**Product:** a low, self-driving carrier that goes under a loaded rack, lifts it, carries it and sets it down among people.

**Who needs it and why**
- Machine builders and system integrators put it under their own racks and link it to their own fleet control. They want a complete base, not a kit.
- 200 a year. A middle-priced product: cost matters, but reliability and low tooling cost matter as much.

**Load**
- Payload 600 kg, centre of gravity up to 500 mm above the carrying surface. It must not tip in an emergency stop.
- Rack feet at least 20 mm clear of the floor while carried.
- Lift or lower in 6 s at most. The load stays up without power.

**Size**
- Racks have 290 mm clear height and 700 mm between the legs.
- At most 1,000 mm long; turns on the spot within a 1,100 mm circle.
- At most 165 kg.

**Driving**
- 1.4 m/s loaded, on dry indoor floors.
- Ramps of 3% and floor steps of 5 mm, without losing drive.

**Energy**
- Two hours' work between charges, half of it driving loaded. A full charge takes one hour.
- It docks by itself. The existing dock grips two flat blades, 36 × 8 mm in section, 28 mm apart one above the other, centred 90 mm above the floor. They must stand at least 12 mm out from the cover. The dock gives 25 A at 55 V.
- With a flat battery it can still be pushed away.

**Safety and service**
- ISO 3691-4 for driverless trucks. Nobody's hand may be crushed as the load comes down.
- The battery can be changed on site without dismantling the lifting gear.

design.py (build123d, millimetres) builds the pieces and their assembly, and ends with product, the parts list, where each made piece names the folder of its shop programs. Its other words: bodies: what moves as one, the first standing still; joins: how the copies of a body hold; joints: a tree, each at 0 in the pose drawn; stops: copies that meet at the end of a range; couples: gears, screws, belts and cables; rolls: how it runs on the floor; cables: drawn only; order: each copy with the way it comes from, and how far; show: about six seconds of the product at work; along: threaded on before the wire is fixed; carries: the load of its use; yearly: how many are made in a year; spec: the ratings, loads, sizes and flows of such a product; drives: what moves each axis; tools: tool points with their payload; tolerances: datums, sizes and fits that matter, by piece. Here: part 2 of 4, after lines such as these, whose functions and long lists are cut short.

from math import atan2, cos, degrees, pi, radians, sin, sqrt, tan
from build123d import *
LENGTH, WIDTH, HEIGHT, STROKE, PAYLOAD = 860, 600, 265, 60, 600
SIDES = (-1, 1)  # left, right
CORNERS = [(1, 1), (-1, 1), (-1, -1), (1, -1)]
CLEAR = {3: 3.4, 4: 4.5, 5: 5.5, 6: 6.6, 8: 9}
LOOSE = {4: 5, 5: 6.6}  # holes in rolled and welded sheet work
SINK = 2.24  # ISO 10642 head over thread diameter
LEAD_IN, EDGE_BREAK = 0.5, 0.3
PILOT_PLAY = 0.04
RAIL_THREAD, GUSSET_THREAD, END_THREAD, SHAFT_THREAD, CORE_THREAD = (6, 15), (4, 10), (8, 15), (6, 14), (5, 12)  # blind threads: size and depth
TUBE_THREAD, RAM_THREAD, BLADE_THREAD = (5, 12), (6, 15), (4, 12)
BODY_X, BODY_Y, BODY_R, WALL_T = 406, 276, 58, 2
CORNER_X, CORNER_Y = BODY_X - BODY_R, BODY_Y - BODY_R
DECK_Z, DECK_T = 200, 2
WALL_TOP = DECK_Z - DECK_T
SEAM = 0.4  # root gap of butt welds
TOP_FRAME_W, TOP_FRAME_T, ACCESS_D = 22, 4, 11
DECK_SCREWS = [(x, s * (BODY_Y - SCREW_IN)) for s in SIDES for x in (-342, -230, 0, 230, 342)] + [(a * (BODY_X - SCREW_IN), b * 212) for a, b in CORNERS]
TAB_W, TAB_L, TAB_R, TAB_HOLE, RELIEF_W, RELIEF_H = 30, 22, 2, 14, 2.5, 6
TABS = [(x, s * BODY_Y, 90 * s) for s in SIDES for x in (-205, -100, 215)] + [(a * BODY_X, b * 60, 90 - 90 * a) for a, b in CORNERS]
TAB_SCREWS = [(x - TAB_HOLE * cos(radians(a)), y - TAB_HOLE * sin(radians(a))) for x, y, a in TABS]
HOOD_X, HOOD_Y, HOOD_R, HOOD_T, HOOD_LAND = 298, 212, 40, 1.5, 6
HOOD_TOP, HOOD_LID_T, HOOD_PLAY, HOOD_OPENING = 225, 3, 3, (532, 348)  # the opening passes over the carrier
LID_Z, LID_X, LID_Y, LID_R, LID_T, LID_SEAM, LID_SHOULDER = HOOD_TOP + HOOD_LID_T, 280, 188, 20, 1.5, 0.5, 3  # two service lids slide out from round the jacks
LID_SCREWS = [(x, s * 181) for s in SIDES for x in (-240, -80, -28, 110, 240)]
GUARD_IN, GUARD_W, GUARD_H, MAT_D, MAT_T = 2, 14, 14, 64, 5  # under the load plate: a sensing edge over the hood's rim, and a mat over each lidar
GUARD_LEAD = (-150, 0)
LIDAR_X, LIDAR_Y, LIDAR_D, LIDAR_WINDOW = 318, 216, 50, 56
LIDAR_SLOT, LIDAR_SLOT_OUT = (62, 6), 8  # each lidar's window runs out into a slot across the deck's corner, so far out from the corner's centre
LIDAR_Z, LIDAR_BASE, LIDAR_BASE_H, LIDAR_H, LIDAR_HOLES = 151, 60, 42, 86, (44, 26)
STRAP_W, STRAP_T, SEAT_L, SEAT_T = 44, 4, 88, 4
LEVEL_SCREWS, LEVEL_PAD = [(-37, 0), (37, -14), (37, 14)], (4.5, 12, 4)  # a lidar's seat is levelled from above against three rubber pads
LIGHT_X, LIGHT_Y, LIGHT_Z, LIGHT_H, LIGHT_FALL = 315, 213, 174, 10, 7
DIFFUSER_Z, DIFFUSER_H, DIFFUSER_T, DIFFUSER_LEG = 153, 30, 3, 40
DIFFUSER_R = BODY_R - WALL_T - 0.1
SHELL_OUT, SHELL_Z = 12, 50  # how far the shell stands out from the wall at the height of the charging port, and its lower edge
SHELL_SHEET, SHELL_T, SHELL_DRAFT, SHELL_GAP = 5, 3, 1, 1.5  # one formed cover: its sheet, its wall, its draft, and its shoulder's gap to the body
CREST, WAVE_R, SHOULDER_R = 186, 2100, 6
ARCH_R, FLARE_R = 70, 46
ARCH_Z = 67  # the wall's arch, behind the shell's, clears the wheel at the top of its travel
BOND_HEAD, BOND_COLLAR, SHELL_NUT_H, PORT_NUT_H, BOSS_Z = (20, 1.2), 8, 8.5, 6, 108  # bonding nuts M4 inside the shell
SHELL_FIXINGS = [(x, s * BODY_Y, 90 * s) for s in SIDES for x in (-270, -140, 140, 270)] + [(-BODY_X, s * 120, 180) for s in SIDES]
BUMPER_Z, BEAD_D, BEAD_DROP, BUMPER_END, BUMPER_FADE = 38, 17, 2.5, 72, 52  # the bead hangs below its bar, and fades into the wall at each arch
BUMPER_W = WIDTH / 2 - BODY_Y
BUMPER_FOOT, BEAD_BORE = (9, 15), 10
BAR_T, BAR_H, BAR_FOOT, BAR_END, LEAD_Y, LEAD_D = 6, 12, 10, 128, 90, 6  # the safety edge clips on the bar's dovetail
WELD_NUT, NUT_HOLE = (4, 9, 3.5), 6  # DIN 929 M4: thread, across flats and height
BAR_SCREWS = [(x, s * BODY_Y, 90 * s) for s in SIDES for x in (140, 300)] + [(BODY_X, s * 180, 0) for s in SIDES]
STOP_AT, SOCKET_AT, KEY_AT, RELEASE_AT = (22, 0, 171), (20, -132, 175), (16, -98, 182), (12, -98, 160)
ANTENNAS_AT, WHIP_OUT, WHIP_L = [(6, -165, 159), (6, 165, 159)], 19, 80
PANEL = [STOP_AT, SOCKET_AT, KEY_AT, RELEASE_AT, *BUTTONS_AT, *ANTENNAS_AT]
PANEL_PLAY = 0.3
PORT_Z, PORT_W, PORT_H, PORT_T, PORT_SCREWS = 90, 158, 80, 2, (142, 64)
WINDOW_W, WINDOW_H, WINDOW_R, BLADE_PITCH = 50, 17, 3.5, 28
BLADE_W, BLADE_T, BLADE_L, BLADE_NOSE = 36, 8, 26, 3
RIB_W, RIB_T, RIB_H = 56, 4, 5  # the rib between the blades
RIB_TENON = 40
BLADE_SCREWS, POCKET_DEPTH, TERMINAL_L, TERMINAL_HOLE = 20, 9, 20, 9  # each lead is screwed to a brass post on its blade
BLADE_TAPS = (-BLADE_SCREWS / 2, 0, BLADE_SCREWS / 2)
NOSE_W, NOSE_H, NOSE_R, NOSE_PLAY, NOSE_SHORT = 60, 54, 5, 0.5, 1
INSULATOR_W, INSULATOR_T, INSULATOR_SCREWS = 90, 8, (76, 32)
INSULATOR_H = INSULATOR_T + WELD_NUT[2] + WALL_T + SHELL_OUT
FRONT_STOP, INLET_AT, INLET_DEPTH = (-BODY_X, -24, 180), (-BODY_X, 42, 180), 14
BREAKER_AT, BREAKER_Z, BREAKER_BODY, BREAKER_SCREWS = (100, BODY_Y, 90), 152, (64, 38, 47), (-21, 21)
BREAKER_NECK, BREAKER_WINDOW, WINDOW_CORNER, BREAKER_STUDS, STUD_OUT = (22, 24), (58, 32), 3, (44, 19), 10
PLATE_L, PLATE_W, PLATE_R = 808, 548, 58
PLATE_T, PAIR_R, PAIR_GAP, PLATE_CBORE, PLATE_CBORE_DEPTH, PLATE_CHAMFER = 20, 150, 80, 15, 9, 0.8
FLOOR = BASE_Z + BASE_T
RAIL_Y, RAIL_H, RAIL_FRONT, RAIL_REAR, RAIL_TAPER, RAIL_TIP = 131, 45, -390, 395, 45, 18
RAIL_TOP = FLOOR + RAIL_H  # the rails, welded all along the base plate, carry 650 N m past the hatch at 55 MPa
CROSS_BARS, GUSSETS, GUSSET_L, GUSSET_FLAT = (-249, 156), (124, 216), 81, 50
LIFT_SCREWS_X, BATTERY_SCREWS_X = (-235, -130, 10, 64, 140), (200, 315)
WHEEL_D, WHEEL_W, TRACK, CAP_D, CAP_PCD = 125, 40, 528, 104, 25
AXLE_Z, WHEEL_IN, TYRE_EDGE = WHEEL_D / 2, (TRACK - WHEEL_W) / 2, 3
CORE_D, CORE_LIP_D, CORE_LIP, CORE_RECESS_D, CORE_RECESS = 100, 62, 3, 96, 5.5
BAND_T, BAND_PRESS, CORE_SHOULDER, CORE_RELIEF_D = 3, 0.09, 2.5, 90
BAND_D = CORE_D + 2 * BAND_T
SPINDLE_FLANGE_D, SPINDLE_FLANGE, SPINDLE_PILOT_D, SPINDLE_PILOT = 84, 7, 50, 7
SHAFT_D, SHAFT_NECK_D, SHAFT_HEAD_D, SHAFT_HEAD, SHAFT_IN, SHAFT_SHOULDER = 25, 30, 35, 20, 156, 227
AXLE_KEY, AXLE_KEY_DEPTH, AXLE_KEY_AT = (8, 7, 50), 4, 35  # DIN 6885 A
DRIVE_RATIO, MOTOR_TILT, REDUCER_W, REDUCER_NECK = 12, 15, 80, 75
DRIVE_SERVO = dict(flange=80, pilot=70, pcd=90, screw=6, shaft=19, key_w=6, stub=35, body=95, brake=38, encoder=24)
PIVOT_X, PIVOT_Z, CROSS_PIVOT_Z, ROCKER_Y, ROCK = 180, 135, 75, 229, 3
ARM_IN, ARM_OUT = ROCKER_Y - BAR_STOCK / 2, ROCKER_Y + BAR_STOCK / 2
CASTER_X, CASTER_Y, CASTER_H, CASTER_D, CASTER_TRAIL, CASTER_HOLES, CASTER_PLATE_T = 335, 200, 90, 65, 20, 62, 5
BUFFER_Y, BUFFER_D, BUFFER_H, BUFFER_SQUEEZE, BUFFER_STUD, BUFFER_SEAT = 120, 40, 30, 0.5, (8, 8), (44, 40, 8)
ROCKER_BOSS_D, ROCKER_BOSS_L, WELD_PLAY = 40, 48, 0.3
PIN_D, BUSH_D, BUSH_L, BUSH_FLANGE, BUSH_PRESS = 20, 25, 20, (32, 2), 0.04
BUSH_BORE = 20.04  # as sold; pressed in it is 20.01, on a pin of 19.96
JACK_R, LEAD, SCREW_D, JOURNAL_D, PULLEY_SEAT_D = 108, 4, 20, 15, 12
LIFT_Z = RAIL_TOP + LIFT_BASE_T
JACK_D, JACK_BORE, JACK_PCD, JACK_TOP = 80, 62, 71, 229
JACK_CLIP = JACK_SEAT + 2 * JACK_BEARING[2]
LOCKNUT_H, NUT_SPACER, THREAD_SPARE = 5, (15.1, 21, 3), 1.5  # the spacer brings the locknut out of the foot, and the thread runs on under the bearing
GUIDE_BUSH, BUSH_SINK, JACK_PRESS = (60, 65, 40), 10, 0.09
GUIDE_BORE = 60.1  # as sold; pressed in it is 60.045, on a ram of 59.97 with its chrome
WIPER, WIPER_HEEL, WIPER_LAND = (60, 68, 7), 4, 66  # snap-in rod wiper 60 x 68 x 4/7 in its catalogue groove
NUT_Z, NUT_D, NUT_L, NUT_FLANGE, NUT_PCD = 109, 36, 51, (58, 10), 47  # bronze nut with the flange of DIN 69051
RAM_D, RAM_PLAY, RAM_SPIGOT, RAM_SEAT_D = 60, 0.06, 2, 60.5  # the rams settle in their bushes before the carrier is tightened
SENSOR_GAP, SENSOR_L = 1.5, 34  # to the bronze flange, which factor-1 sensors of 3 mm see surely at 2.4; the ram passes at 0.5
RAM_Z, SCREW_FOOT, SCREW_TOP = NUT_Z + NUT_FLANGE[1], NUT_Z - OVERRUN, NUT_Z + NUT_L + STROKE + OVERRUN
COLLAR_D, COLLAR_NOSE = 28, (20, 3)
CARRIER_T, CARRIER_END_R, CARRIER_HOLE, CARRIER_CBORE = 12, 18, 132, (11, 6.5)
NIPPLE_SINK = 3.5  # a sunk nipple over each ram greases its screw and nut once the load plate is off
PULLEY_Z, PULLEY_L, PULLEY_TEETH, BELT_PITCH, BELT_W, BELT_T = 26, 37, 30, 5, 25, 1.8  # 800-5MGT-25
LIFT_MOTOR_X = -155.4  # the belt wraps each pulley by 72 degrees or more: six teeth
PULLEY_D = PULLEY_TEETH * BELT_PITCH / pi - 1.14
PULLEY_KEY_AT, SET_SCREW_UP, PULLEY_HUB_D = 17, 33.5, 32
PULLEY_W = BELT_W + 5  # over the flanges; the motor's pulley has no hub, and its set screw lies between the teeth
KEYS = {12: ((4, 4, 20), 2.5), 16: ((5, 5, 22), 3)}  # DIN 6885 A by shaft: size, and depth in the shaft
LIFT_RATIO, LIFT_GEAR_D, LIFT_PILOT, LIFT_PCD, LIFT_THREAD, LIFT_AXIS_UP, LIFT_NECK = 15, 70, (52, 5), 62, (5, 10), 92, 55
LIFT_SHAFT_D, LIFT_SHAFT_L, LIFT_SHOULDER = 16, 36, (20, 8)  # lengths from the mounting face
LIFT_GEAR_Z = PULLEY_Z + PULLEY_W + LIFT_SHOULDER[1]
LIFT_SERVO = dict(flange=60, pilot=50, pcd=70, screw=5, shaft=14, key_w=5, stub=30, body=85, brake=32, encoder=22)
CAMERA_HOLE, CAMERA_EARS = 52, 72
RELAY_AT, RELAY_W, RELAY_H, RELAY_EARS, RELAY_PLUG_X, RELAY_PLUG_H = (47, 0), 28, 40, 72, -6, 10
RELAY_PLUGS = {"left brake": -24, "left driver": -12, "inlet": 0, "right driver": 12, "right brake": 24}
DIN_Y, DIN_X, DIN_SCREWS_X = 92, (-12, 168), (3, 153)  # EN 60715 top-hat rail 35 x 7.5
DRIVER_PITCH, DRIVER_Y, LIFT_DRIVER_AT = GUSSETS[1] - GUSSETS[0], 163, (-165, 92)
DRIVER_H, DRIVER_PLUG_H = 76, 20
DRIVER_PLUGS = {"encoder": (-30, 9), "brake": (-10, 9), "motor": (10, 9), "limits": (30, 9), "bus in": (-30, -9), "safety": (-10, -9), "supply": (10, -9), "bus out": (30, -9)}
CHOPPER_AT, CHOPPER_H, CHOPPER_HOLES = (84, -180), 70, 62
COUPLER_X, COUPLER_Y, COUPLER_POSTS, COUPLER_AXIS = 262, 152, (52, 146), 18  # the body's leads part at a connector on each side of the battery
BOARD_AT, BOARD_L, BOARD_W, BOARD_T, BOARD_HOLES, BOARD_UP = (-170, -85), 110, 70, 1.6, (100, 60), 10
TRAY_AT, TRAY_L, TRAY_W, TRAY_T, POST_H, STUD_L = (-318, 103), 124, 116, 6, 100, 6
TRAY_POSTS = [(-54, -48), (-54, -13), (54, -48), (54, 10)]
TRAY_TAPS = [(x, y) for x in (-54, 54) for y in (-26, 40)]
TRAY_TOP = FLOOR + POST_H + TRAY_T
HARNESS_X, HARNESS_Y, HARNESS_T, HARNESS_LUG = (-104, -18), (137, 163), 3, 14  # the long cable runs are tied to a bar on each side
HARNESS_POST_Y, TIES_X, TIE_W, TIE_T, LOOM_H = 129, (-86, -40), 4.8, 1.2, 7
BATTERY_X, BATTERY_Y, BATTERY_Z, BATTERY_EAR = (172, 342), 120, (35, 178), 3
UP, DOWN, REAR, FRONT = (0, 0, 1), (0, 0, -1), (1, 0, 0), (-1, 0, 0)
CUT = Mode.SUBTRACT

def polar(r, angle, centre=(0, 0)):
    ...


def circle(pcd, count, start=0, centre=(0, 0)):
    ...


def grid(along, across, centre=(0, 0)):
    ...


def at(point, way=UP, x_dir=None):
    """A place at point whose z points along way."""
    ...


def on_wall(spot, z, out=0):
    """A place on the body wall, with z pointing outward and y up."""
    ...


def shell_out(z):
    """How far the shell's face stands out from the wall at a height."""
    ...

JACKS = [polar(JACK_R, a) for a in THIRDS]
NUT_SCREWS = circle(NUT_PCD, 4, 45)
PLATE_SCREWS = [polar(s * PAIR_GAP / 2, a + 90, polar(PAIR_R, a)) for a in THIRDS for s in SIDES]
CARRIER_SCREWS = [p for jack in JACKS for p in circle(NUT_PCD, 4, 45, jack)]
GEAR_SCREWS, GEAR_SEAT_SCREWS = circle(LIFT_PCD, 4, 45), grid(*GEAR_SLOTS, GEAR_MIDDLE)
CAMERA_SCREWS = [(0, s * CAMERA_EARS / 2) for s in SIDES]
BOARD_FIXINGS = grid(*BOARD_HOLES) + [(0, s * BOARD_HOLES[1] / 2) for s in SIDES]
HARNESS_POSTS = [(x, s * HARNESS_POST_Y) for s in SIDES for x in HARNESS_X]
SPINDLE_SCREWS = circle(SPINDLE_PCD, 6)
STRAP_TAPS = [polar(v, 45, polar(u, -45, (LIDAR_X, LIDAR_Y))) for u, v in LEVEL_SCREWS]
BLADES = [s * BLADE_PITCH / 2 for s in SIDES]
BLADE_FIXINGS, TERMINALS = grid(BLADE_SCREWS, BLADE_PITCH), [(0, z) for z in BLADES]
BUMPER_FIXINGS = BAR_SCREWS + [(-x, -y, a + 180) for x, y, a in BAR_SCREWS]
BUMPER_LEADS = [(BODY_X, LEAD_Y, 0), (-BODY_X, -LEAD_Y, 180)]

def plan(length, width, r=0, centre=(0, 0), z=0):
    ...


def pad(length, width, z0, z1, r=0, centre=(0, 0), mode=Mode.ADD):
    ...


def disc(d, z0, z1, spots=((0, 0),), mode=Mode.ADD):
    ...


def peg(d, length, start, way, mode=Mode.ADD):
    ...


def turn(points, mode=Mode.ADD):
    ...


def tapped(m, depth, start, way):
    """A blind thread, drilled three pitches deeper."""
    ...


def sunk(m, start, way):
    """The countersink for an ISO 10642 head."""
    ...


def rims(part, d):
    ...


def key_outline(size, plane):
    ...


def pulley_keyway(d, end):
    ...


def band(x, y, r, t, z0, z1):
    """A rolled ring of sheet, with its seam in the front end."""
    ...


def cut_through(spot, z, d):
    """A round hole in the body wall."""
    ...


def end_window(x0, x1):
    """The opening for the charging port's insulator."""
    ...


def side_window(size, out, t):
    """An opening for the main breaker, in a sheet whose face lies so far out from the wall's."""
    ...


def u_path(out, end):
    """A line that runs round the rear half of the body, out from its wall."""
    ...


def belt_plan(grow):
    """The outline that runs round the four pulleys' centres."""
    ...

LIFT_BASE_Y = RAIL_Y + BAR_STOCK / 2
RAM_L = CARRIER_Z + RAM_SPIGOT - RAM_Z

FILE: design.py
def make_ram():
    with BuildPart() as part:
        disc(RAM_D - RAM_PLAY, 0, RAM_L)
        disc(NUT_D + 0.1, 0, RAM_L, mode=CUT)
        chamfer(part.edges().filter_by(GeomType.CIRCLE), LEAD_IN)
        for x, y in NUT_SCREWS:
            tapped(*RAM_THREAD, (x, y, 0), UP)
            tapped(*RAM_THREAD, (x, y, RAM_L), DOWN)
    return part.part


def make_stop_collar():
    c, (nose_d, nose), length, bore = LEAD_IN, COLLAR_NOSE, SCREW_FOOT - JACK_CLIP, JOURNAL_D + 0.1
    with BuildPart() as part:
        turn([(bore, 0), (nose_d, 0), (nose_d, nose), (COLLAR_D, nose), (COLLAR_D, length), (bore + 2 * c, length), (bore, length - c)])
    return part.part


def carrier_outline():
    with BuildSketch() as outline:
        Polygon(*PLATE_SCREWS, align=None)
        offset(amount=CARRIER_END_R)
        Circle(CARRIER_HOLE / 2, mode=CUT)
    return outline.sketch


def make_carrier():
    with BuildPart() as part:
        extrude(carrier_outline(), CARRIER_T)
        disc(RAM_SEAT_D, 0, RAM_SPIGOT, JACKS, CUT)
        disc(CLEAR[6], 0, CARRIER_T, CARRIER_SCREWS, CUT)
        disc(CARRIER_CBORE[0], CARRIER_T - CARRIER_CBORE[1], CARRIER_T, CARRIER_SCREWS, CUT)
        disc(8, 0, CARRIER_T, PLATE_SCREWS, CUT)
        disc(6, 0, CARRIER_T, JACKS, CUT)
        disc(CARRIER_CBORE[0], CARRIER_T - NIPPLE_SINK, CARRIER_T, JACKS, CUT)
    return part.part


def make_load_plate():
    with BuildPart() as part:
        pad(PLATE_L, PLATE_W, 0, PLATE_T, PLATE_R)
        chamfer(part.edges().filter_by(Plane.XY), PLATE_CHAMFER)
        with Locations(*[(x, y, PLATE_T) for x, y in PLATE_SCREWS]):
            CounterBoreHole(CLEAR[8] / 2, PLATE_CBORE / 2, PLATE_CBORE_DEPTH)
    return part.part


# Body, shell and covers

def light_slot():
    """The sloping slots of the four corner lights."""
    with BuildPart() as slot:
        with Locations(Location((LIGHT_X, 0, LIGHT_Z), (0, LIGHT_FALL, 0))):
            Box(LENGTH, WIDTH, LIGHT_H)
        pad(LENGTH / 2 - LIGHT_X, WIDTH / 2 - LIGHT_Y, 0, HEIGHT, centre=((LENGTH / 2 + LIGHT_X) / 2, (WIDTH / 2 + LIGHT_Y) / 2), mode=Mode.INTERSECT)
        mirror(about=Plane.XZ)
        mirror(about=Plane.YZ)
    return slot.part


def wall_tab():
    """A foot of the body wall, turned inward, in the axes of on_wall."""
    with BuildPart() as tab:
        with BuildSketch(Plane.YZ) as side:
            Polygon((0, 0), (0, -TAB_L), (WALL_T, -TAB_L), (WALL_T, -WALL_T), (RELIEF_H, -WALL_T), (RELIEF_H, 0), align=None)
            fillet(side.vertices().sort_by_distance((0, 0, 0))[0], TAB_R + WALL_T)
            fillet(side.vertices().sort_by_distance((WALL_T, -WALL_T, 0))[0], TAB_R)
        extrude(amount=TAB_W / 2, both=True)
        peg(LOOSE[5], WALL_T, (0, 0, -TAB_HOLE), (0, 1, 0), CUT)
    return tab.part


WALL_NUTS = [(spot, BUMPER_Z) for spot in BUMPER_FIXINGS] + [((BODY_X, y, 0), z) for y, z in grid(*INSULATOR_SCREWS, (0, PORT_Z))]
WALL_HOLES = ([((BODY_X, y, 0), z, d + PANEL_PLAY) for d, y, z in PANEL] + [(spot, BOSS_Z, LOOSE[4]) for spot in SHELL_FIXINGS]
              + [(spot, BUMPER_Z, LEAD_D) for spot in BUMPER_LEADS] + [(spot, z, NUT_HOLE) for spot, z in WALL_NUTS]
              + [(FRONT_STOP, STOP_AT[2], STOP_AT[0] + PANEL_PLAY), (INLET_AT, STOP_AT[2], RELEASE_AT[0] + PANEL_PLAY)]
              + [((BREAKER_AT[0] + x, *BREAKER_AT[1:]), BREAKER_Z, CLEAR[4]) for x in BREAKER_SCREWS])


def make_body_wall():
    tab, slots = wall_tab(), light_slot()
    with BuildPart() as part:
        band(BODY_X, BODY_Y, BODY_R, WALL_T, FLOOR, WALL_TOP)
        with BuildSketch(Plane.XZ):
            with Locations((0, ARCH_Z)):
                Circle(ARCH_R)
                Rectangle(2 * ARCH_R, ARCH_Z, align=(Align.CENTER, Align.MAX))
        extrude(amount=WIDTH, both=True, mode=CUT)
        add(slots, mode=CUT)
        end_window(BODY_X - WALL_T, BODY_X)
        side_window(BREAKER_NECK, 0, WALL_T)
        with Locations(*[on_wall(spot, FLOOR) for spot in TABS]):
            Box(TAB_W + 2 * RELIEF_W, 2 * RELIEF_H, 4 * WALL_T, mode=CUT)
            add(tab)
        for spot, z, d in WALL_HOLES:
            cut_through(spot, z, d)
    return part.part


def make_top_frame():
    x, y, r = BODY_X - WALL_T - SEAM / 2, BODY_Y - WALL_T - SEAM / 2, BODY_R - WALL_T - SEAM / 2
    with BuildPart() as part:
        pad(2 * x, 2 * y, 0, TOP_FRAME_T, r)
        pad(2 * (x - TOP_FRAME_W), 2 * (y - TOP_FRAME_W), 0, TOP_FRAME_T, r - TOP_FRAME_W, mode=CUT)
        disc(4, 0, TOP_FRAME_T, DECK_SCREWS, CUT)
        disc(ACCESS_D, 0, TOP_FRAME_T, TAB_SCREWS, CUT)
    return part.part


def make_lidar_strap():
    x, y = BODY_X - WALL_T, BODY_Y - WALL_T
    near, far = (LIDAR_X + LIDAR_Y + s * STRAP_W / sqrt(2) for s in SIDES)
    with BuildPart() as part:
        with BuildSketch():
            Polygon((x, near - x), (x, far - x), (far - y, y), (near - y, y), align=None)
        extrude(amount=STRAP_T)
        disc(4, 0, STRAP_T, STRAP_TAPS, CUT)
    return part.part


def make_lidar_seat():
    with BuildPart() as part:
        pad(SEAT_L, STRAP_W, 0, SEAT_T, 4)
        disc(CLEAR[4], 0, SEAT_T, LEVEL_SCREWS + grid(*LIDAR_HOLES), CUT)
        for x, y in grid(*LIDAR_HOLES):
            sunk(4, (x, y, 0), UP)
    return part.part


FLARE_X = sqrt((ARCH_R + FLARE_R) ** 2 - (SHELL_Z + FLARE_R - AXLE_Z) ** 2)
FLARE_ANGLE = degrees(atan2(SHELL_Z + FLARE_R - AXLE_Z, FLARE_X))
PORT_FACE = on_wall((BODY_X, 0, 0), PORT_Z, SHELL_OUT) * Rot(X=-SHELL_DRAFT)  # the charging plate leans with the shell
PORT_WAY = tuple(Plane(PORT_FACE).z_dir)


def shell_body(inset, low):
    """The shell's outer form down to the height low, or the form that lies so far inside it."""
    with BuildPart() as part:
        extrude(body_plan(shell_out(low) - inset, low), DECK_Z - low, taper=SHELL_DRAFT)
        peg(2 * (WAVE_R - inset), 2 * WIDTH, (0, -WIDTH, CREST - WAVE_R), (0, 1, 0), Mode.INTERSECT)
        fillet(part.faces().sort_by(Axis.Z)[-1].edges(), SHOULDER_R - inset)
    return part.part


def shell_arch():
    """The flared wheel arch, as x and z."""
    x, z = polar(ARCH_R, FLARE_ANGLE, (0, AXLE_Z))
    with BuildSketch() as arch:
        with BuildLine():
            ThreePointArc((-x, z), (0, AXLE_Z + ARCH_R), (x, z))
            for s in SIDES:
                RadiusArc((s * FLARE_X, SHELL_Z), (s * x, z), s * FLARE_R)
            Polyline((-FLARE_X, SHELL_Z), (-FLARE_X, FLOOR), (FLARE_X, FLOOR), (FLARE_X, SHELL_Z))
        make_face()
    return arch.sketch


def body_plan(out, z=0):
    """The body's outline, so far out from its wall."""
    return plan(2 * (BODY_X + out), 2 * (BODY_Y + out), BODY_R + out, z=z)


def make_shell():
    outside, room = shell_body(0, SHELL_Z), shell_body(SHELL_T, SHELL_Z - 1)
    with BuildPart() as part:
        add(outside)
        add(room, mode=CUT)
        extrude(body_plan(SHELL_GAP), DECK_Z, mode=CUT)
        extrude(Plane.XZ * shell_arch(), WIDTH, both=True, mode=CUT)
        end_window(BODY_X, LENGTH / 2)
        side_window(BREAKER_WINDOW, SHELL_OUT, SHELL_OUT)
        for x, y in grid(*PORT_SCREWS):
            peg(CLEAR[4], SHELL_T + 2, (PORT_FACE * Pos(x, y, 1)).position, tuple(-Vector(PORT_WAY)), CUT)
    return part.part


def dovetail(play=0):
    """The bumper bar's section on the left side, as y and z."""
    return [(-BODY_Y - out, s * (height / 2 + play)) for s in SIDES for out, height in ((0, BAR_FOOT), (BAR_T + play, BAR_H))[::s]]


def make_bumper_bar():
    path = u_path(BAR_T / 2, BAR_END)
    with BuildPart() as part:
        with BuildSketch(Plane.YZ.offset(BAR_END)):
            Polygon(*dovetail(), align=None)
        sweep(path=path)
        for spot in BAR_SCREWS:
            face = Plane(on_wall(spot, 0, BAR_T))
            peg(CLEAR[4], BAR_T, face.origin, tuple(-face.z_dir), CUT)
            sunk(4, face.origin, tuple(-face.z_dir))
        peg(LEAD_D, BAR_T, (BODY_X, LEAD_Y, 0), REAR, CUT)
    return part.part


def corner_strip(r, t, leg, height):
    """A strip that lines a corner of the body, from the outer radius r inward."""
    with BuildPart() as part:
        with BuildSketch():
            Circle(r)
            Circle(r - t, mode=CUT)
            Rectangle(r, r, align=Align.MIN, mode=Mode.INTERSECT)
            with Locations((r - t / 2, -leg / 2)):
                Rectangle(t, leg)
            with Locations((-leg / 2, r - t / 2)):
                Rectangle(leg, t)
        extrude(amount=height)
    return part.part


def make_diffuser():
    return corner_strip(DIFFUSER_R, DIFFUSER_T, DIFFUSER_LEG, DIFFUSER_H)


def make_deck():
    with BuildPart() as part:
        with BuildSketch():
            RectangleRounded(2 * BODY_X, 2 * BODY_Y, BODY_R)
            RectangleRounded(2 * (HOOD_X - HOOD_LAND), 2 * (HOOD_Y - HOOD_LAND), HOOD_R - HOOD_LAND, mode=CUT)
            with Locations(*[(s * LIDAR_X, s * LIDAR_Y) for s in SIDES]):
                RectangleRounded(LIDAR_WINDOW, LIDAR_WINDOW, 8, rotation=45, mode=CUT)
            with Locations(*[polar(s * LIDAR_SLOT_OUT, 45, (s * CORNER_X, s * CORNER_Y)) for s in SIDES]):
                SlotOverall(*LIDAR_SLOT, rotation=-45, mode=CUT)
        extrude(amount=DECK_T)
        disc(LOOSE[4], 0, DECK_T, DECK_SCREWS, CUT)
    return part.part


def make_hood_wall():
    with BuildPart() as part:
        band(HOOD_X, HOOD_Y, HOOD_R, HOOD_T, 0, HOOD_TOP - DECK_Z)
    return part.part


def make_hood_lid():
    with BuildPart() as part:
        pad(2 * HOOD_X, 2 * HOOD_Y, 0, HOOD_LID_T, HOOD_R)
        pad(*HOOD_OPENING, 0, HOOD_LID_T, LID_R, mode=CUT)
        disc(4, 0, HOOD_LID_T, LID_SCREWS, CUT)
    return part.part


def service_lid(s):
    """The front (-1) or the rear (1) lid. They part at the two front jacks, and a tongue of the front one reaches back to the third."""
    gap, hole_d = -s * LID_SEAM / 2, JACK_D + 2 * HOOD_PLAY
    with BuildPart() as front:
        with BuildSketch():
            with Locations((JACKS[1][0] - gap, 0)):
                Rectangle(LENGTH, WIDTH, align=(Align.MAX, Align.CENTER))
            with Locations((JACK_R - gap, 0)):
                Rectangle(2 * JACK_R, hole_d + 2 * (LID_SHOULDER - gap), align=(Align.MAX, Align.CENTER))
        extrude(amount=LID_T)
    with BuildPart() as lid:
        pad(2 * LID_X, 2 * LID_Y, 0, LID_T, LID_R)
        add(front.part, mode=CUT if s > 0 else Mode.INTERSECT)
        disc(hole_d, 0, LID_T, JACKS, CUT)
        disc(CLEAR[4], 0, LID_T, LID_SCREWS, CUT)
        disc(LEAD_D, 0, LID_T, [GUARD_LEAD], CUT)
    return lid.part


def make_front_lid():
    return service_lid(-1)


def make_rear_lid():
    return service_lid(1)


def make_charging_plate():
    with BuildPart() as part:
        pad(PORT_W, PORT_H, 0, PORT_T, 3)
        for y in BLADES:
            pad(WINDOW_W, WINDOW_H, 0, PORT_T, 1, (0, y), CUT)
        pad(RIB_TENON + WELD_PLAY, RIB_T + WELD_PLAY, 0, PORT_T, mode=CUT)
        disc(CLEAR[4], 0, PORT_T, grid(*PORT_SCREWS), CUT)
    return part.part


def make_port_rib():
    with BuildPart() as part:
        with BuildSketch() as outline:
            Rectangle(RIB_W, RIB_H, align=(Align.CENTER, Align.MIN))
            fillet(outline.vertices().group_by(Axis.Y)[-1], 2)
            Rectangle(RIB_TENON, PORT_T - LEAD_IN, align=(Align.CENTER, Align.MAX))
        extrude(amount=RIB_T)
    return part.part


def make_insulator():
    with BuildPart() as part:
        pad(INSULATOR_W, NOSE_H, 0, INSULATOR_T, NOSE_R)
        pad(NOSE_W, NOSE_H, INSULATOR_T, INSULATOR_H - NOSE_SHORT, NOSE_R)
        for y in BLADES:
            pad(WINDOW_W, WINDOW_H, INSULATOR_H - POCKET_DEPTH, INSULATOR_H, WINDOW_R, (0, y), CUT)
        disc(CLEAR[4], 0, INSULATOR_H, grid(*INSULATOR_SCREWS) + BLADE_FIXINGS, CUT)
        disc(TERMINAL_HOLE, 0, INSULATOR_H, TERMINALS, CUT)
    return part.part


def blade_outline():
    with BuildSketch() as outline:
        Rectangle(BLADE_W, BLADE_L, align=(Align.CENTER, Align.MIN))
        chamfer(outline.vertices().group_by(Axis.Y)[-1], BLADE_NOSE)
    return outline.sketch


def make_charging_blade():
    with BuildPart() as part:
        extrude(blade_outline(), BLADE_T)
        for x in BLADE_TAPS:
            tapped(*BLADE_THREAD, (x, 0, BLADE_T / 2), (0, 1, 0))
    return part.part


def make_tray():
    with BuildPart() as part:
        pad(TRAY_L, TRAY_W, 0, TRAY_T, 5)
        disc(CLEAR[5], 0, TRAY_T, TRAY_POSTS, CUT)
        disc(4, 0, TRAY_T, TRAY_TAPS, CUT)
    return part.part


def make_harness_bar():
    (front, rear), (inner, outer), posts = HARNESS_X, HARNESS_Y, HARNESS_POSTS[2:]
    with BuildPart() as part:
        pad(rear - front + HARNESS_LUG, outer - inner, 0, HARNESS_T, 2, ((front + rear) / 2, (inner + outer) / 2))
        for x, y in posts:
            pad(HARNESS_LUG, 2 * HARNESS_LUG, 0, HARNESS_T, 2, (x, y + HARNESS_LUG / 2))
        disc(CLEAR[5], 0, HARNESS_T, posts, CUT)
    return part.part


def make_interface_board():
    with BuildPart() as part:
        pad(BOARD_L, BOARD_W, 0, BOARD_T)
        disc(3.2, 0, BOARD_T, BOARD_FIXINGS, CUT)
    return part.part


# Standard parts

def screw(standard, m, length):
    key = {3: 2.5, 4: 3, 5: 4, 6: 5, 8: 6}[m] if standard == "ISO4762" else {4: 2.5, 5: 3, 6: 4, 8: 5}[m]
    shank = [(0, -length), (0.78 * m, -length), (m, 0.11 * m - length)]
    if standard == "ISO4762":
        d = {3: 5.5, 4: 7, 5: 8.5, 6: 10, 8: 13}[m]
        head, top = [(m, 0), (d, 0), (d, 0.9 * m), (0.9 * d, m)], m
    elif standard == "ISO7380":
        head, top = [(m, 0), (1.9 * m, 0), (1.9 * m, 0.08 * m), (1.7 * m, 0.24 * m), (1.3 * m, 0.43 * m), (0.8 * m, 0.55 * m)], 0.55 * m
    elif standard == "ISO10642":
        head, top = [(m, (1 - SINK) * m / 2), (SINK * m, 0)], 0
    else:
        head, top, key = [(m, 0)], 0, m / 2
    with BuildPart() as part:
        turn(shank + head + [(0, top)])
        with BuildSketch(Plane.XY.offset(top)):
            RegularPolygon(key / 2, 6, major_radius=False)
        extrude(amount=-0.45 * m, mode=CUT)
    return part.part


def ring(bore, d, width, edge=0.4):
    with BuildPart() as part:
        disc(d, 0, width)
        disc(bore, 0, width, mode=CUT)
        if edge:
            chamfer(part.edges().filter_by(GeomType.CIRCLE), edge)
    return part.part


def make_guide_bush():
    return ring(GUIDE_BORE, GUIDE_BUSH[1] + JACK_PRESS, GUIDE_BUSH[2])


def make_wiper():
    bore, d, height = WIPER
    with BuildPart() as part:
        turn([(bore + 2, 0), (d, 0), (d, WIPER_HEEL), (bore + 5, WIPER_HEEL), (bore + 1, height), (bore, height), (bore + 2, WIPER_HEEL - 1)])
    return part.part


def bearing_rings(bore, d, width):
    parting = bore + (d - bore) * 0.32
    return ring(bore, parting, width), ring(parting + 0.1, d, width)


def circlip(bore, d, width):
    with BuildPart() as part:
        disc(d, 0, width)
        disc(bore, 0, width, mode=CUT)
        pad(d, d / 10, 0, width, centre=(d / 2, 0), mode=CUT)
    return part.part


def hexagon(across, z0, z1):
    with BuildSketch(Plane.XY.offset(z0)) as sketch:
        RegularPolygon(across / 2, 6, major_radius=False)
    extrude(sketch.sketch, z1 - z0)


def hex_bolt(m, length, across, head):
    with BuildPart() as part:
        hexagon(across, 0, head)
        turn([(0, -length), (0.78 * m, -length), (m, 0.11 * m - length), (m, 0), (0, 0)])
    return part.part


def make_rocker_buffer():
    """It is drawn at its free height."""
    with BuildPart() as part:
        disc(BUFFER_D, 0, BUFFER_H)
        fillet(part.edges().group_by(Axis.Z)[-1], 2)
        disc(BUFFER_STUD[0], -BUFFER_STUD[1], 0)
    return part.part


def thin_nut(m, across, height):
    with BuildPart() as part:
        hexagon(across, 0, height)
        disc(m, 0, height, mode=CUT)
    return part.part


def make_weld_nut():
    m, across, height = WELD_NUT
    with BuildPart() as part:
        hexagon(across, 0, height)
        disc(NUT_HOLE - 0.02, -0.6, 0)
        disc(m, -0.6, height, mode=CUT)
    return part.part


def bonding_nut(height):
    """Its head, which is bonded on, is z = 0."""
    with BuildPart() as part:
        turn([(4, 0), (BOND_HEAD[0], 0), (BOND_HEAD[0], BOND_HEAD[1]), (BOND_COLLAR, BOND_HEAD[1]), (BOND_COLLAR, height - LEAD_IN), (BOND_COLLAR - 2 * LEAD_IN, height), (4, height)])
    return part.part


def make_nipple():
    with BuildPart() as part:
        hexagon(7, 0, 3)
        disc(6, -6, 0)
        turn([(0, -6), (2, -6), (2, 1), (5, 3), (0, 3)], CUT)
    return part.part


def grommet(length):
    d = LEAD_D + 0.3
    with BuildPart() as part:
        turn([(3, 1.5), (9, 1.5), (9, 0), (d, 0), (d, 1 - length), (d - 1, -length), (3, -length)])
    return part.part


def make_cable_tie():
    width = HARNESS_Y[1] - HARNESS_Y[0]
    with BuildPart() as part:
        pad(TIE_W, width + 2 * TIE_T, -HARNESS_T - TIE_T, LOOM_H + TIE_T)
        pad(TIE_W + 2, 6, LOOM_H, LOOM_H + 5)
        pad(TIE_W, width, -HARNESS_T, LOOM_H, mode=CUT)
    return part.part

def standoff(m, across, height):
    with BuildPart() as part:
        hexagon(across, 0, height)
        disc(m, -STUD_L, 0)
        disc(m, height - min(height - 2, 12), height, mode=CUT)
    return part.part


def key(size):
    with BuildPart() as part:
        extrude(key_outline(size, Plane((0, 0, 0), x_dir=UP, z_dir=REAR)), size[1])
    return part.part


def dowel(d, length):
    with BuildPart() as part:
        disc(d, 0, length)
        chamfer(part.edges().filter_by(GeomType.CIRCLE), d / 10)
    return part.part


def make_pivot_bush():
    with BuildPart() as part:
        disc(BUSH_FLANGE[0], 0, BUSH_FLANGE[1])
        disc(BUSH_D + BUSH_PRESS, BUSH_FLANGE[1] - BUSH_L, 0)
        disc(BUSH_BORE, -BUSH_L, BUSH_L, mode=CUT)
    return part.part


def make_locknut():
    with BuildPart() as part:
        turn([(JOURNAL_D, 0), (25, 0), (25, 3.5), (21, LOCKNUT_H), (JOURNAL_D, LOCKNUT_H)])
        with PolarLocations(12.5, 4):
            Box(4, 4, 12, mode=CUT)
    return part.part


# Bought units

def servo(flange, pilot, pcd, screw, shaft, key_w, stub, body, brake, encoder):
    """Stator, rotor, brake and encoder of a servo motor; the flange face is z = 0 and the plugs are on +x."""
    tail, magnet = shaft - 4, 0.55 * flange
    with BuildPart() as stator:
        with BuildSketch() as housing:
            Rectangle(flange, flange)
            chamfer(housing.vertices(), 0.33 * flange)
        extrude(amount=-body)
        pad(flange, flange, -8, 0, 5)
        disc(pilot, 0, 3)
        pad(9, 22, -45, -20, 2, (flange / 2 + 4.5, 0))
        disc(CLEAR[screw], -8, 0, circle(pcd, 4, 45), CUT)
        disc(shaft + 0.1, -body, 3, mode=CUT)
        disc(magnet + 1, 15 - body, -15, mode=CUT)
    with BuildPart() as rotor:
        disc(shaft, -body + 1, stub)
        pad(key_w - 1, key_w, 7, stub, centre=(shaft / 2, 0))
        disc(magnet, 15.1 - body, -15.1)
        disc(tail, 4 - body - brake - encoder, -body + 1)
        disc(0.7 * flange, -body - 14, -body - 8)
    with BuildPart() as magnet_brake:
        disc(0.92 * flange, -body - brake, -body)
        pad(14, 14, -body - brake + 4, -body - brake + 18, 2, (flange / 2 + 1, 0))
        disc(0.7 * flange + 2, -body - 14.2, -body - 7.8, mode=CUT)
        disc(tail + 1, -body - brake, -body, mode=CUT)
    with BuildPart() as counter:
        disc(0.75 * flange, -body - brake - encoder, -body - brake)
        chamfer(counter.edges().group_by(Axis.Z)[0], 2)
        pad(14, 14, -body - brake - encoder + 4, -body - brake - 4, 2, (0.375 * flange + 2, 0))
        disc(tail + 0.1, 3 - body - brake - encoder, -body - brake, mode=CUT)
    return stator.part, rotor.part, magnet_brake.part, counter.part


def motor_seat(unit, neck, z):
    """The pilot recess, hub room, bearing seat and tapped holes for a servo on the +x side of a reducer."""
    peg(unit["shaft"] + 18.1, 8.1, (neck - 7.95, 0, z), FRONT, CUT)
    peg(unit["pilot"], 4, (neck, 0, z), FRONT, CUT)
    peg(unit["shaft"] + 10.1, unit["stub"] + 4, (neck, 0, z), FRONT, CUT)
    for y, v in circle(unit["pcd"], 4, 45):
        peg(unit["screw"], 15, (neck, y, z + v), FRONT, CUT)


def input_pinion(unit, neck, d, tip):
    """A reducer's keyed hub, bearing and pinion, along z from the motor flange."""
    with BuildPart() as part:
        disc(unit["shaft"] + 18, 8, 16)
        disc(unit["shaft"] + 10, 5, unit["stub"] + 3.9)
        disc(d, 5, neck - tip)
        disc(unit["shaft"], 5, unit["stub"] + 1, mode=CUT)
        pad(unit["key_w"] - 0.4, unit["key_w"], 5, unit["stub"] + 1, centre=(unit["shaft"] / 2, 0), mode=CUT)
    return part.part


def drive_reducer():
    """Case, hollow output and input of the wheel reducer; its mounting face is z = 0."""
    middle, sleeve, end = -REDUCER_W / 2, SHAFT_IN - 1 - ARM_IN, SHAFT_SHOULDER - ARM_IN
    with BuildPart() as case:
        disc(SPINDLE_FLANGE_D, -REDUCER_W, 0)
        pad(REDUCER_NECK, DRIVE_SERVO["flange"], -REDUCER_W, 0, centre=(REDUCER_NECK / 2, 0))
        disc(SPINDLE_PILOT_D - PILOT_PLAY, 0, end)
        disc(40.1, -REDUCER_W, end, mode=CUT)
        disc(66, middle - 18.1, middle - 9.9, mode=CUT)
        peg(18.1, REDUCER_NECK, (0, 0, middle), REAR, CUT)
        motor_seat(DRIVE_SERVO, REDUCER_NECK, middle)
        disc(6, -14, 0, SPINDLE_SCREWS, CUT)
    with BuildPart() as output:
        disc(40, sleeve, end)
        disc(64, middle - 18, middle - 10)
        disc(SHAFT_D, sleeve, end, mode=CUT)
        pad(15.8, AXLE_KEY[0], sleeve, end, centre=(7.9, 0), mode=CUT)
    return case.part, output.part, input_pinion(DRIVE_SERVO, REDUCER_NECK, 18, 21.5)


def lift_reducer():
    """Case, output and input of the lift's reducer; its mounting face is z = 0."""
    flange, (pilot_d, pilot), (shoulder_d, shoulder) = LIFT_SERVO["flange"], LIFT_PILOT, LIFT_SHOULDER
    with BuildPart() as case:
        disc(LIFT_GEAR_D, 0, LIFT_AXIS_UP - flange / 2)
        pad(LIFT_NECK + flange / 2, flange, LIFT_AXIS_UP - flange / 2, LIFT_AXIS_UP + flange / 2, 3, ((LIFT_NECK - flange / 2) / 2, 0))
        disc(pilot_d - PILOT_PLAY, -pilot, 0)
        disc(shoulder_d + 0.1, -pilot, LIFT_AXIS_UP + 20, mode=CUT)
        disc(54, 23.9, 54.1, mode=CUT)
        disc(37, LIFT_AXIS_UP - 13.5, LIFT_AXIS_UP - 5, mode=CUT)
        peg(12.1, LIFT_NECK, (0, 0, LIFT_AXIS_UP), REAR, CUT)
        motor_seat(LIFT_SERVO, LIFT_NECK, LIFT_AXIS_UP)
        disc(LIFT_THREAD[0], 0, LIFT_THREAD[1], GEAR_SCREWS, CUT)
    with BuildPart() as output:
        disc(LIFT_SHAFT_D, -LIFT_SHAFT_L, -shoulder)
        disc(shoulder_d, -shoulder, LIFT_AXIS_UP + 19)
        disc(52, 24, 54)
        disc(36, LIFT_AXIS_UP - 13, LIFT_AXIS_UP - 6.5)
        pulley_keyway(LIFT_SHAFT_D, PULLEY_Z - LIFT_GEAR_Z)
    return case.part, output.part, input_pinion(LIFT_SERVO, LIFT_NECK, 12, 11)


def caster():
    """Plate, swivel fork and twin wheel; the plate's top is z = 0."""
    axle = (CASTER_TRAIL, 0, CASTER_D / 2 - CASTER_H)
    with BuildPart() as plate:
        pad(82, 82, -CASTER_PLATE_T, 0, 8)
        disc(66, -13, -CASTER_PLATE_T)
        disc(30.1, -13, -3, mode=CUT)
        disc(50.1, -9.05, -4.95, mode=CUT)
        disc(CLEAR[8], -CASTER_PLATE_T, 0, grid(CASTER_HOLES, CASTER_HOLES), CUT)
    with BuildPart() as fork:
        disc(64, -21, -13.05)
        disc(30, -14, -4)
        disc(50, -9, -5)
        with BuildSketch(Plane.XZ):
            Polygon((-28, -20), (axle[0] - 11, axle[2] - 11), (axle[0] + 14, axle[2] - 11), (28, -20), align=None)
        extrude(amount=5, both=True)
        peg(12.1, 12, (axle[0], -6, axle[2]), (0, 1, 0), CUT)
    with BuildPart() as wheels:
        turn([(0, 0), (12, 0), (12, 5.05), (24, 5.05), (24, 6), (CASTER_D - 3, 6), (CASTER_D, 7.5), (CASTER_D, 22.5), (CASTER_D - 3, 24), (46, 24), (44, 21), (0, 21)])
        mirror(about=Plane.XY)
    return plate.part, fork.part, wheels.part


def press_on_tyre():
    """The steel band, with its bore as sold, and the tread."""
    with BuildPart() as rim:
        disc(BAND_D, 0, WHEEL_W)
        disc(CORE_D - BAND_PRESS, 0, WHEEL_W, mode=CUT)
        chamfer(rims(rim, CORE_D - BAND_PRESS), 2 * LEAD_IN)
    with BuildPart() as tread:
        disc(WHEEL_D, 0, WHEEL_W)
        fillet(tread.edges().filter_by(GeomType.CIRCLE), TYRE_EDGE)
        disc(BAND_D, 0, WHEEL_W, mode=CUT)
    return rim.part, tread.part


def make_lead_screw():
    seat = PULLEY_Z + PULLEY_L
    with BuildPart() as part:
        turn([(0, PULLEY_Z), (PULLEY_SEAT_D, PULLEY_Z), (PULLEY_SEAT_D, seat), (JOURNAL_D, seat), (JOURNAL_D, SCREW_FOOT), (SCREW_D, SCREW_FOOT),
              (SCREW_D, SCREW_TOP), (0, SCREW_TOP)])
        pulley_keyway(PULLEY_SEAT_D, PULLEY_Z)
        disc(END_THREAD[0], SCREW_TOP - END_THREAD[1], SCREW_TOP, mode=CUT)
    return part.part


def make_lead_nut():
    with BuildPart() as part:
        disc(NUT_FLANGE[0], 0, NUT_FLANGE[1])
        disc(NUT_D, 0, NUT_L)
        disc(SCREW_D + 0.1, 0, NUT_L, mode=CUT)
        disc(CLEAR[6], 0, NUT_FLANGE[1], NUT_SCREWS + circle(NUT_PCD, 2), CUT)
    return part.part


def pulley(bore, length, set_screw):
    teeth, ((key_w, key_h, key_l), depth) = BELT_W + 2, KEYS[bore]
    reach = bore / 2 + key_h - depth + 0.3
    with BuildPart() as part:
        with BuildSketch(Plane.XY.offset(1.5)):
            Circle(PULLEY_D / 2)
            with PolarLocations(PULLEY_D / 2 - 0.6, PULLEY_TEETH):
                Circle(1.55, mode=CUT)
        extrude(amount=teeth)
        disc(54, 0, 1.5)
        disc(54, teeth + 1.5, teeth + 3)
        disc(PULLEY_HUB_D, 0, length)
        disc(bore, 0, length, mode=CUT)
        pad(reach, key_w, 0, length, centre=(reach / 2, 0), mode=CUT)
        peg(4, PULLEY_HUB_D, (0, 0, set_screw), (0, 1, 0), CUT)
    return part.part


def make_belt():
    with BuildPart() as part:
        extrude(belt_plan(PULLEY_D / 2 + BELT_T), BELT_W)
        extrude(belt_plan(PULLEY_D / 2 + 0.03), BELT_W, mode=CUT)
    return part.part


def make_limit_sensor():
    with BuildPart() as part:
        disc(8, 0, 30)
        disc(6, 30, SENSOR_L)
    return part.part


def make_safety_edge():
    """A hollow bead on a foot; at each end it curves into the wall."""
    start, bead = BUMPER_END + BUMPER_FADE, (BEAD_D / 2 - WIDTH / 2, -BEAD_DROP)
    radius = (BUMPER_FADE**2 + BUMPER_W**2) / (2 * BUMPER_W)
    with BuildSketch(Plane.YZ.offset(start)) as profile:
        with Locations((-BODY_Y, 0)):
            Rectangle(*BUMPER_FOOT, align=(Align.MAX, Align.CENTER))
        with Locations(bead):
            Circle(BEAD_D / 2)
    with BuildPart() as part:
        revolve(profile.sketch, Axis((start, radius - WIDTH / 2, 0), DOWN), 60)
        split(bisect_by=Plane.XZ.offset(BODY_Y))
        mirror(about=Plane.XZ)
        sweep(profile.sketch, u_path(BUMPER_W / 2, start))
        with BuildSketch(Plane.YZ.offset(BAR_END - 2)):
            Polygon(*dovetail(0.02), align=None)
            with Locations(bead):
                Circle(BEAD_BORE / 2)
        sweep(path=u_path(BUMPER_W / 2, BAR_END - 2), mode=CUT)
    return part.part


def make_lift_guard():
    x, y, r = HOOD_X - GUARD_IN, HOOD_Y - GUARD_IN, HOOD_R - GUARD_IN
    with BuildPart() as part:
        pad(2 * x, 2 * y, -GUARD_H, 0, r)
        pad(2 * (x - GUARD_W), 2 * (y - GUARD_W), -GUARD_H, 0, r - GUARD_W, mode=CUT)
        fillet(part.edges().group_by(Axis.Z)[0], GUARD_W / 3)
    return part.part


def make_guard_mat():
    with BuildPart() as part:
        disc(MAT_D, -MAT_T, 0)
        chamfer(part.edges().group_by(Axis.Z)[0], 2)
    return part.part


def make_lidar():
    with BuildPart() as part:
        pad(LIDAR_BASE, LIDAR_BASE, 0, LIDAR_BASE_H, 6)
        turn([(0, LIDAR_BASE_H), (LIDAR_D + 2, LIDAR_BASE_H), (LIDAR_D + 2, 53), (LIDAR_D, 54), (LIDAR_D, LIDAR_H - 3), (LIDAR_D - 6, LIDAR_H), (0, LIDAR_H)])
        peg(12, 8, (0, -LIDAR_BASE / 2, 22), (0, -1, 0))
        disc(4, 0, 9, grid(*LIDAR_HOLES), CUT)
    return part.part


def make_code_camera():
    with BuildPart() as part:
        pad(58, 58, 0, 48, 6)
        pad(20, CAMERA_EARS + 12, 0, 3, 4)
        disc(46, -6, 0)
        disc(20, -6, -3, mode=CUT)
        disc(12, 48, 56)
        disc(CLEAR[4], 0, 3, CAMERA_SCREWS, CUT)
    return part.part


def make_release_relay():
    """It is drawn with its five keyed plugs in their sockets."""
    with BuildPart() as part:
        pad(RELAY_W, RELAY_EARS + 12, 0, 3, 3)
        pad(RELAY_W, RELAY_EARS - 12, 3, RELAY_H, 2)
        for y in RELAY_PLUGS.values():
            pad(12, 9, RELAY_H, RELAY_H + RELAY_PLUG_H, 1, (RELAY_PLUG_X, y))
        disc(CLEAR[4], 0, 3, circle(RELAY_EARS, 2, 90), CUT)
    return part.part


def make_servo_driver():
    """It is drawn with its eight keyed plugs in their sockets."""
    with BuildPart() as part:
        pad(DRIVER_PITCH + 12, 38, 0, 3, 3)
        pad(DRIVER_PITCH - 12, 38, 3, DRIVER_H, 2)
        with Locations(*[(x, 19, DRIVER_H / 2) for x in range(-30, 31, 10)]):
            Box(5, 12, DRIVER_H - 20, mode=CUT)
        for spot in DRIVER_PLUGS.values():
            pad(17, 15, DRIVER_H, DRIVER_H + 6, centre=spot)
            pad(14, 12, DRIVER_H + 6, DRIVER_H + DRIVER_PLUG_H, 2, spot)
        disc(CLEAR[4], 0, 3, [(s * DRIVER_PITCH / 2, 0) for s in SIDES], CUT)
    return part.part


def make_brake_chopper():
    with BuildPart() as part:
        pad(56, CHOPPER_HOLES + 12, 0, 3, 3)
        pad(56, CHOPPER_HOLES - 12, 3, CHOPPER_H, 2)
        with Locations(*[(-28, y, CHOPPER_H / 2) for y in range(-18, 19, 9)]):
            Box(20, 5, CHOPPER_H - 16, mode=CUT)
        pad(20, 14, CHOPPER_H, CHOPPER_H + 14, 2)
        disc(CLEAR[5], 0, 3, circle(CHOPPER_HOLES, 2, 90), CUT)
    return part.part


def make_breaker():
    """Its face, behind the wall, is z = 0."""
    length, height, depth = BREAKER_BODY
    with BuildPart() as part:
        pad(length, height, -depth, 0, 2)
        pad(BREAKER_NECK[0] - 1, BREAKER_NECK[1] - 1, 0, WALL_T + 2, WINDOW_CORNER)
        pad(6, BREAKER_NECK[1] - 4, WALL_T + 2, WALL_T + SHELL_OUT - 1, 2, (4, 0))
        disc(9, -depth - STUD_OUT, -depth, grid(*BREAKER_STUDS))
        disc(4, -8, 0, [(x, 0) for x in BREAKER_SCREWS], CUT)
    return part.part


def coupler():
    """The socket of a harness connector, on its foot, and the plug that enters it from the rear."""
    with BuildPart() as socket:
        pad(COUPLER_POSTS[0] + 14, 28, 0, 3, 3)
        pad(36, 28, 3, COUPLER_AXIS + 11, 2)
        pad(14, 22.1, COUPLER_AXIS - 7.05, COUPLER_AXIS + 7.05, centre=(11, 0), mode=CUT)
        disc(CLEAR[5], 0, 3, [(a * COUPLER_POSTS[0] / 2, s * (COUPLER_Y - COUPLER_POSTS[1])) for a, s in CORNERS], CUT)
    with BuildPart() as plug:
        pad(14, 22, COUPLER_AXIS - 7, COUPLER_AXIS + 7, centre=(11, 0))
        pad(26, 28, COUPLER_AXIS - 9, COUPLER_AXIS + 9, 2, (31, 0))
    return socket.part, plug.part


DIN_MIDDLE, DIN_L, DIN_PITCH = sum(DIN_X) / 2, DIN_X[1] - DIN_X[0], DIN_SCREWS_X[1] - DIN_SCREWS_X[0]


def make_din_rail():
    with BuildPart() as part:
        pad(DIN_L, 27, 0, 7.5)
        pad(DIN_L, 35, 6.5, 7.5)
        pad(DIN_L, 25, 1, 7.5, mode=CUT)
        disc(CLEAR[4], 0, 1, [(s * DIN_PITCH / 2, 0) for s in SIDES], CUT)
    return part.part


def module(width, height, poles):
    """Switchgear that clips on a top-hat rail, with a row of terminals on each shoulder; the rail's top is z = 0."""
    with BuildPart() as part:
        pad(width, 80, 0, height - 16)
        pad(width, 44, -3, height)
        pad(width, 35.1, -1.05, 0, mode=CUT)
        pad(width, 33.8, -3, 0, mode=CUT)
        disc(6, height - 20, height - 16, [((k + 0.5) * width / poles - width / 2, s * 31) for k in range(poles) for s in SIDES], CUT)
    return part.part


def tray_unit(width, height, rows, sockets):
    """A boxed unit with two ears to each row, across the tray."""
    with BuildPart() as part:
        for y in rows:
            pad(TRAY_L - 4, 14, 0, 2, 3, (0, y))
        pad(TRAY_L - 28, width, 0, height, 3)
        for y in sockets:
            peg(8, 6, (TRAY_L / 2 - 14, y, height - 9), REAR)
        with Locations(*[(x, 0, height) for x in range(-36, 37, 9)]):
            Box(4, width - 12, 4, mode=CUT)
        disc(CLEAR[4], 0, 2, [(x, y) for x in (TRAY_TAPS[0][0], TRAY_TAPS[-1][0]) for y in rows], CUT)
    return part.part


PLUG_AT = (225, 40, BATTERY_Z[1])


def make_battery():
    (front, rear), (low, high) = BATTERY_X, BATTERY_Z
    with BuildPart() as part:
        pad(rear - front, 2 * BATTERY_Y, low, high, 5, ((front + rear) / 2, 0))
        pad(rear - front - 26, 2 * LIFT_BASE_Y, RAIL_TOP, RAIL_TOP + BATTERY_EAR, 3, ((front + rear) / 2, 0))
        disc(CLEAR[6], RAIL_TOP, RAIL_TOP + BATTERY_EAR, [(x, s * RAIL_Y) for x in BATTERY_SCREWS_X for s in SIDES], CUT)
        pad(40, 40, high, high + 19, 2, (PLUG_AT[0] + 20, PLUG_AT[1]))
        pad(16, 32.1, high + 3.95, high + 16.05, centre=(PLUG_AT[0] + 8, PLUG_AT[1]), mode=CUT)
        disc(12, high, high + 6, [(PLUG_AT[0], -PLUG_AT[1])])
    return part.part


def make_battery_plug():
    with BuildPart() as part:
        pad(16, 32, 4, 16, centre=(8, 0))
        pad(30, 36, 2, 18, 2, (-15, 0))
    return part.part


def panel_part(m, depth, head):
    """A panel fitting: a threaded barrel behind z = 0, and the (diameter, z) corners of its head."""
    with BuildPart() as part:
        turn([(0, -depth), (m - 2, -depth), (m - 2, -10), (m, -10), (m, 0), *head])
    return part.part


def make_stop_mushroom():
    with BuildPart() as part:
        turn([(0, 6), (17, 6), (17, 10), (27, 11), (28, 12), (28, 17), (24, 20), (14, 21.5), (0, 22)])
    return part.part


def make_key_switch():
    with BuildPart() as part:
        add(panel_part(KEY_AT[0], 30, [(19, 0), (19, 3), (16, 5), (0, 5)]))
        pad(3, 14, 5, 13, 1)
    return part.part


def antenna():
    """The bulkhead socket, and the whip that swivels on its stud."""
    with BuildPart() as socket:
        turn([(0, -9), (6, -9), (6, 0), (10, 0), (10, 6), (4, 6), (4, 11), (6, 11), (6, 13), (0, 13)])
    with BuildPart() as whip:
        disc(10, 6.05, WHIP_OUT)
        with Locations(at((0, 0, WHIP_OUT), REAR)):
            Sphere(5.5)
            Cone(4.5, 3.5, WHIP_L, align=(Align.CENTER, Align.CENTER, Align.MIN))
        turn([(0, 6), (4.1, 6), (4.1, 10.95), (6.1, 10.95), (6.1, 13.05), (0, 13.05)], CUT)
    return socket.part, whip.part


# Places of the copies

def axle(s, y, x_dir=UP):
    return at((0, s * y, AXLE_Z), (0, s, 0), x_dir)


MOTOR_WAY = (-cos(radians(MOTOR_TILT)), 0, sin(radians(MOTOR_TILT)))
MOTOR_UP = (MOTOR_WAY[2], 0, -MOTOR_WAY[0])
DRIVE_MOTORS = [at(Vector(0, s * (ARM_IN - REDUCER_W / 2), AXLE_Z) + Vector(MOTOR_WAY) * REDUCER_NECK, tuple(-Vector(MOTOR_WAY)), MOTOR_UP) for s in SIDES]
LIFT_MOTOR = at((LIFT_MOTOR_X - LIFT_NECK, 0, LIFT_GEAR_Z + LIFT_AXIS_UP), REAR, UP)
LIFT_REDUCER = Pos(LIFT_MOTOR_X, 0, LIFT_GEAR_Z) * Rot(Z=180)
PIVOTS = [Pos(PIVOT_X, -ROCKER_Y, PIVOT_Z) * Rot(Z=180), Pos(PIVOT_X, ROCKER_Y, PIVOT_Z) * Rot(Y=180), Pos(-CASTER_X, 0, CROSS_PIVOT_Z) * Rot(Z=90)]
JACK_PLACES = [Pos(*spot) for spot in JACKS]
PULLEYS = [p * Pos(Z=PULLEY_Z) for p in JACK_PLACES] + [LIFT_REDUCER * Pos(Z=PULLEY_Z - LIFT_GEAR_Z)]
JACK_PULLEY, MOTOR_PULLEY = (PULLEY_SEAT_D, PULLEY_L, SET_SCREW_UP), (LIFT_SHAFT_D, PULLEY_W, PULLEY_W / 2)  # bore, length, and the set screw's height
PULLEY_SIZES = [JACK_PULLEY] * 3 + [MOTOR_PULLEY]
ENDS = [Rot(Z=0), Rot(Z=180)]
LIGHTS = [Pos(a * CORNER_X, b * CORNER_Y, DIFFUSER_Z) * Rot(Z=90 * k) for k, (a, b) in enumerate(CORNERS)]
TRAYS = [Pos(TRAY_AT[0], -TRAY_AT[1], TRAY_TOP) * Rot(X=180), Pos(*TRAY_AT, TRAY_TOP - TRAY_T)]
LIDAR_SEATS = [end * Pos(LIDAR_X, LIDAR_Y, LIDAR_Z) * Rot(Z=-45) for end in ENDS]
COUPLERS = [Pos(COUPLER_X, s * COUPLER_Y, FLOOR + POST_H) for s in SIDES]
UNITS = {"Computer": (Pos(TRAY_AT[0], TRAY_AT[1] + 7, TRAY_TOP), 84, 48, (-33, 33), (-25, -15, -5, 5, 15, 25)),  # place, width, height, ears, sockets
         "Radio": (Pos(TRAY_AT[0], -TRAY_AT[1] - TRAY_TAPS[0][1], TRAY_TOP), 56, 32, (0,), (-21, -10, 16))}
DRIVERS = [Pos(sum(GUSSETS) / 2, s * DRIVER_Y, RAIL_TOP) * Rot(Z=90 - 90 * s) for s in SIDES] + [Pos(*LIFT_DRIVER_AT, LIFT_Z) * Rot(Z=180)]
FLIP = Rot(X=180)
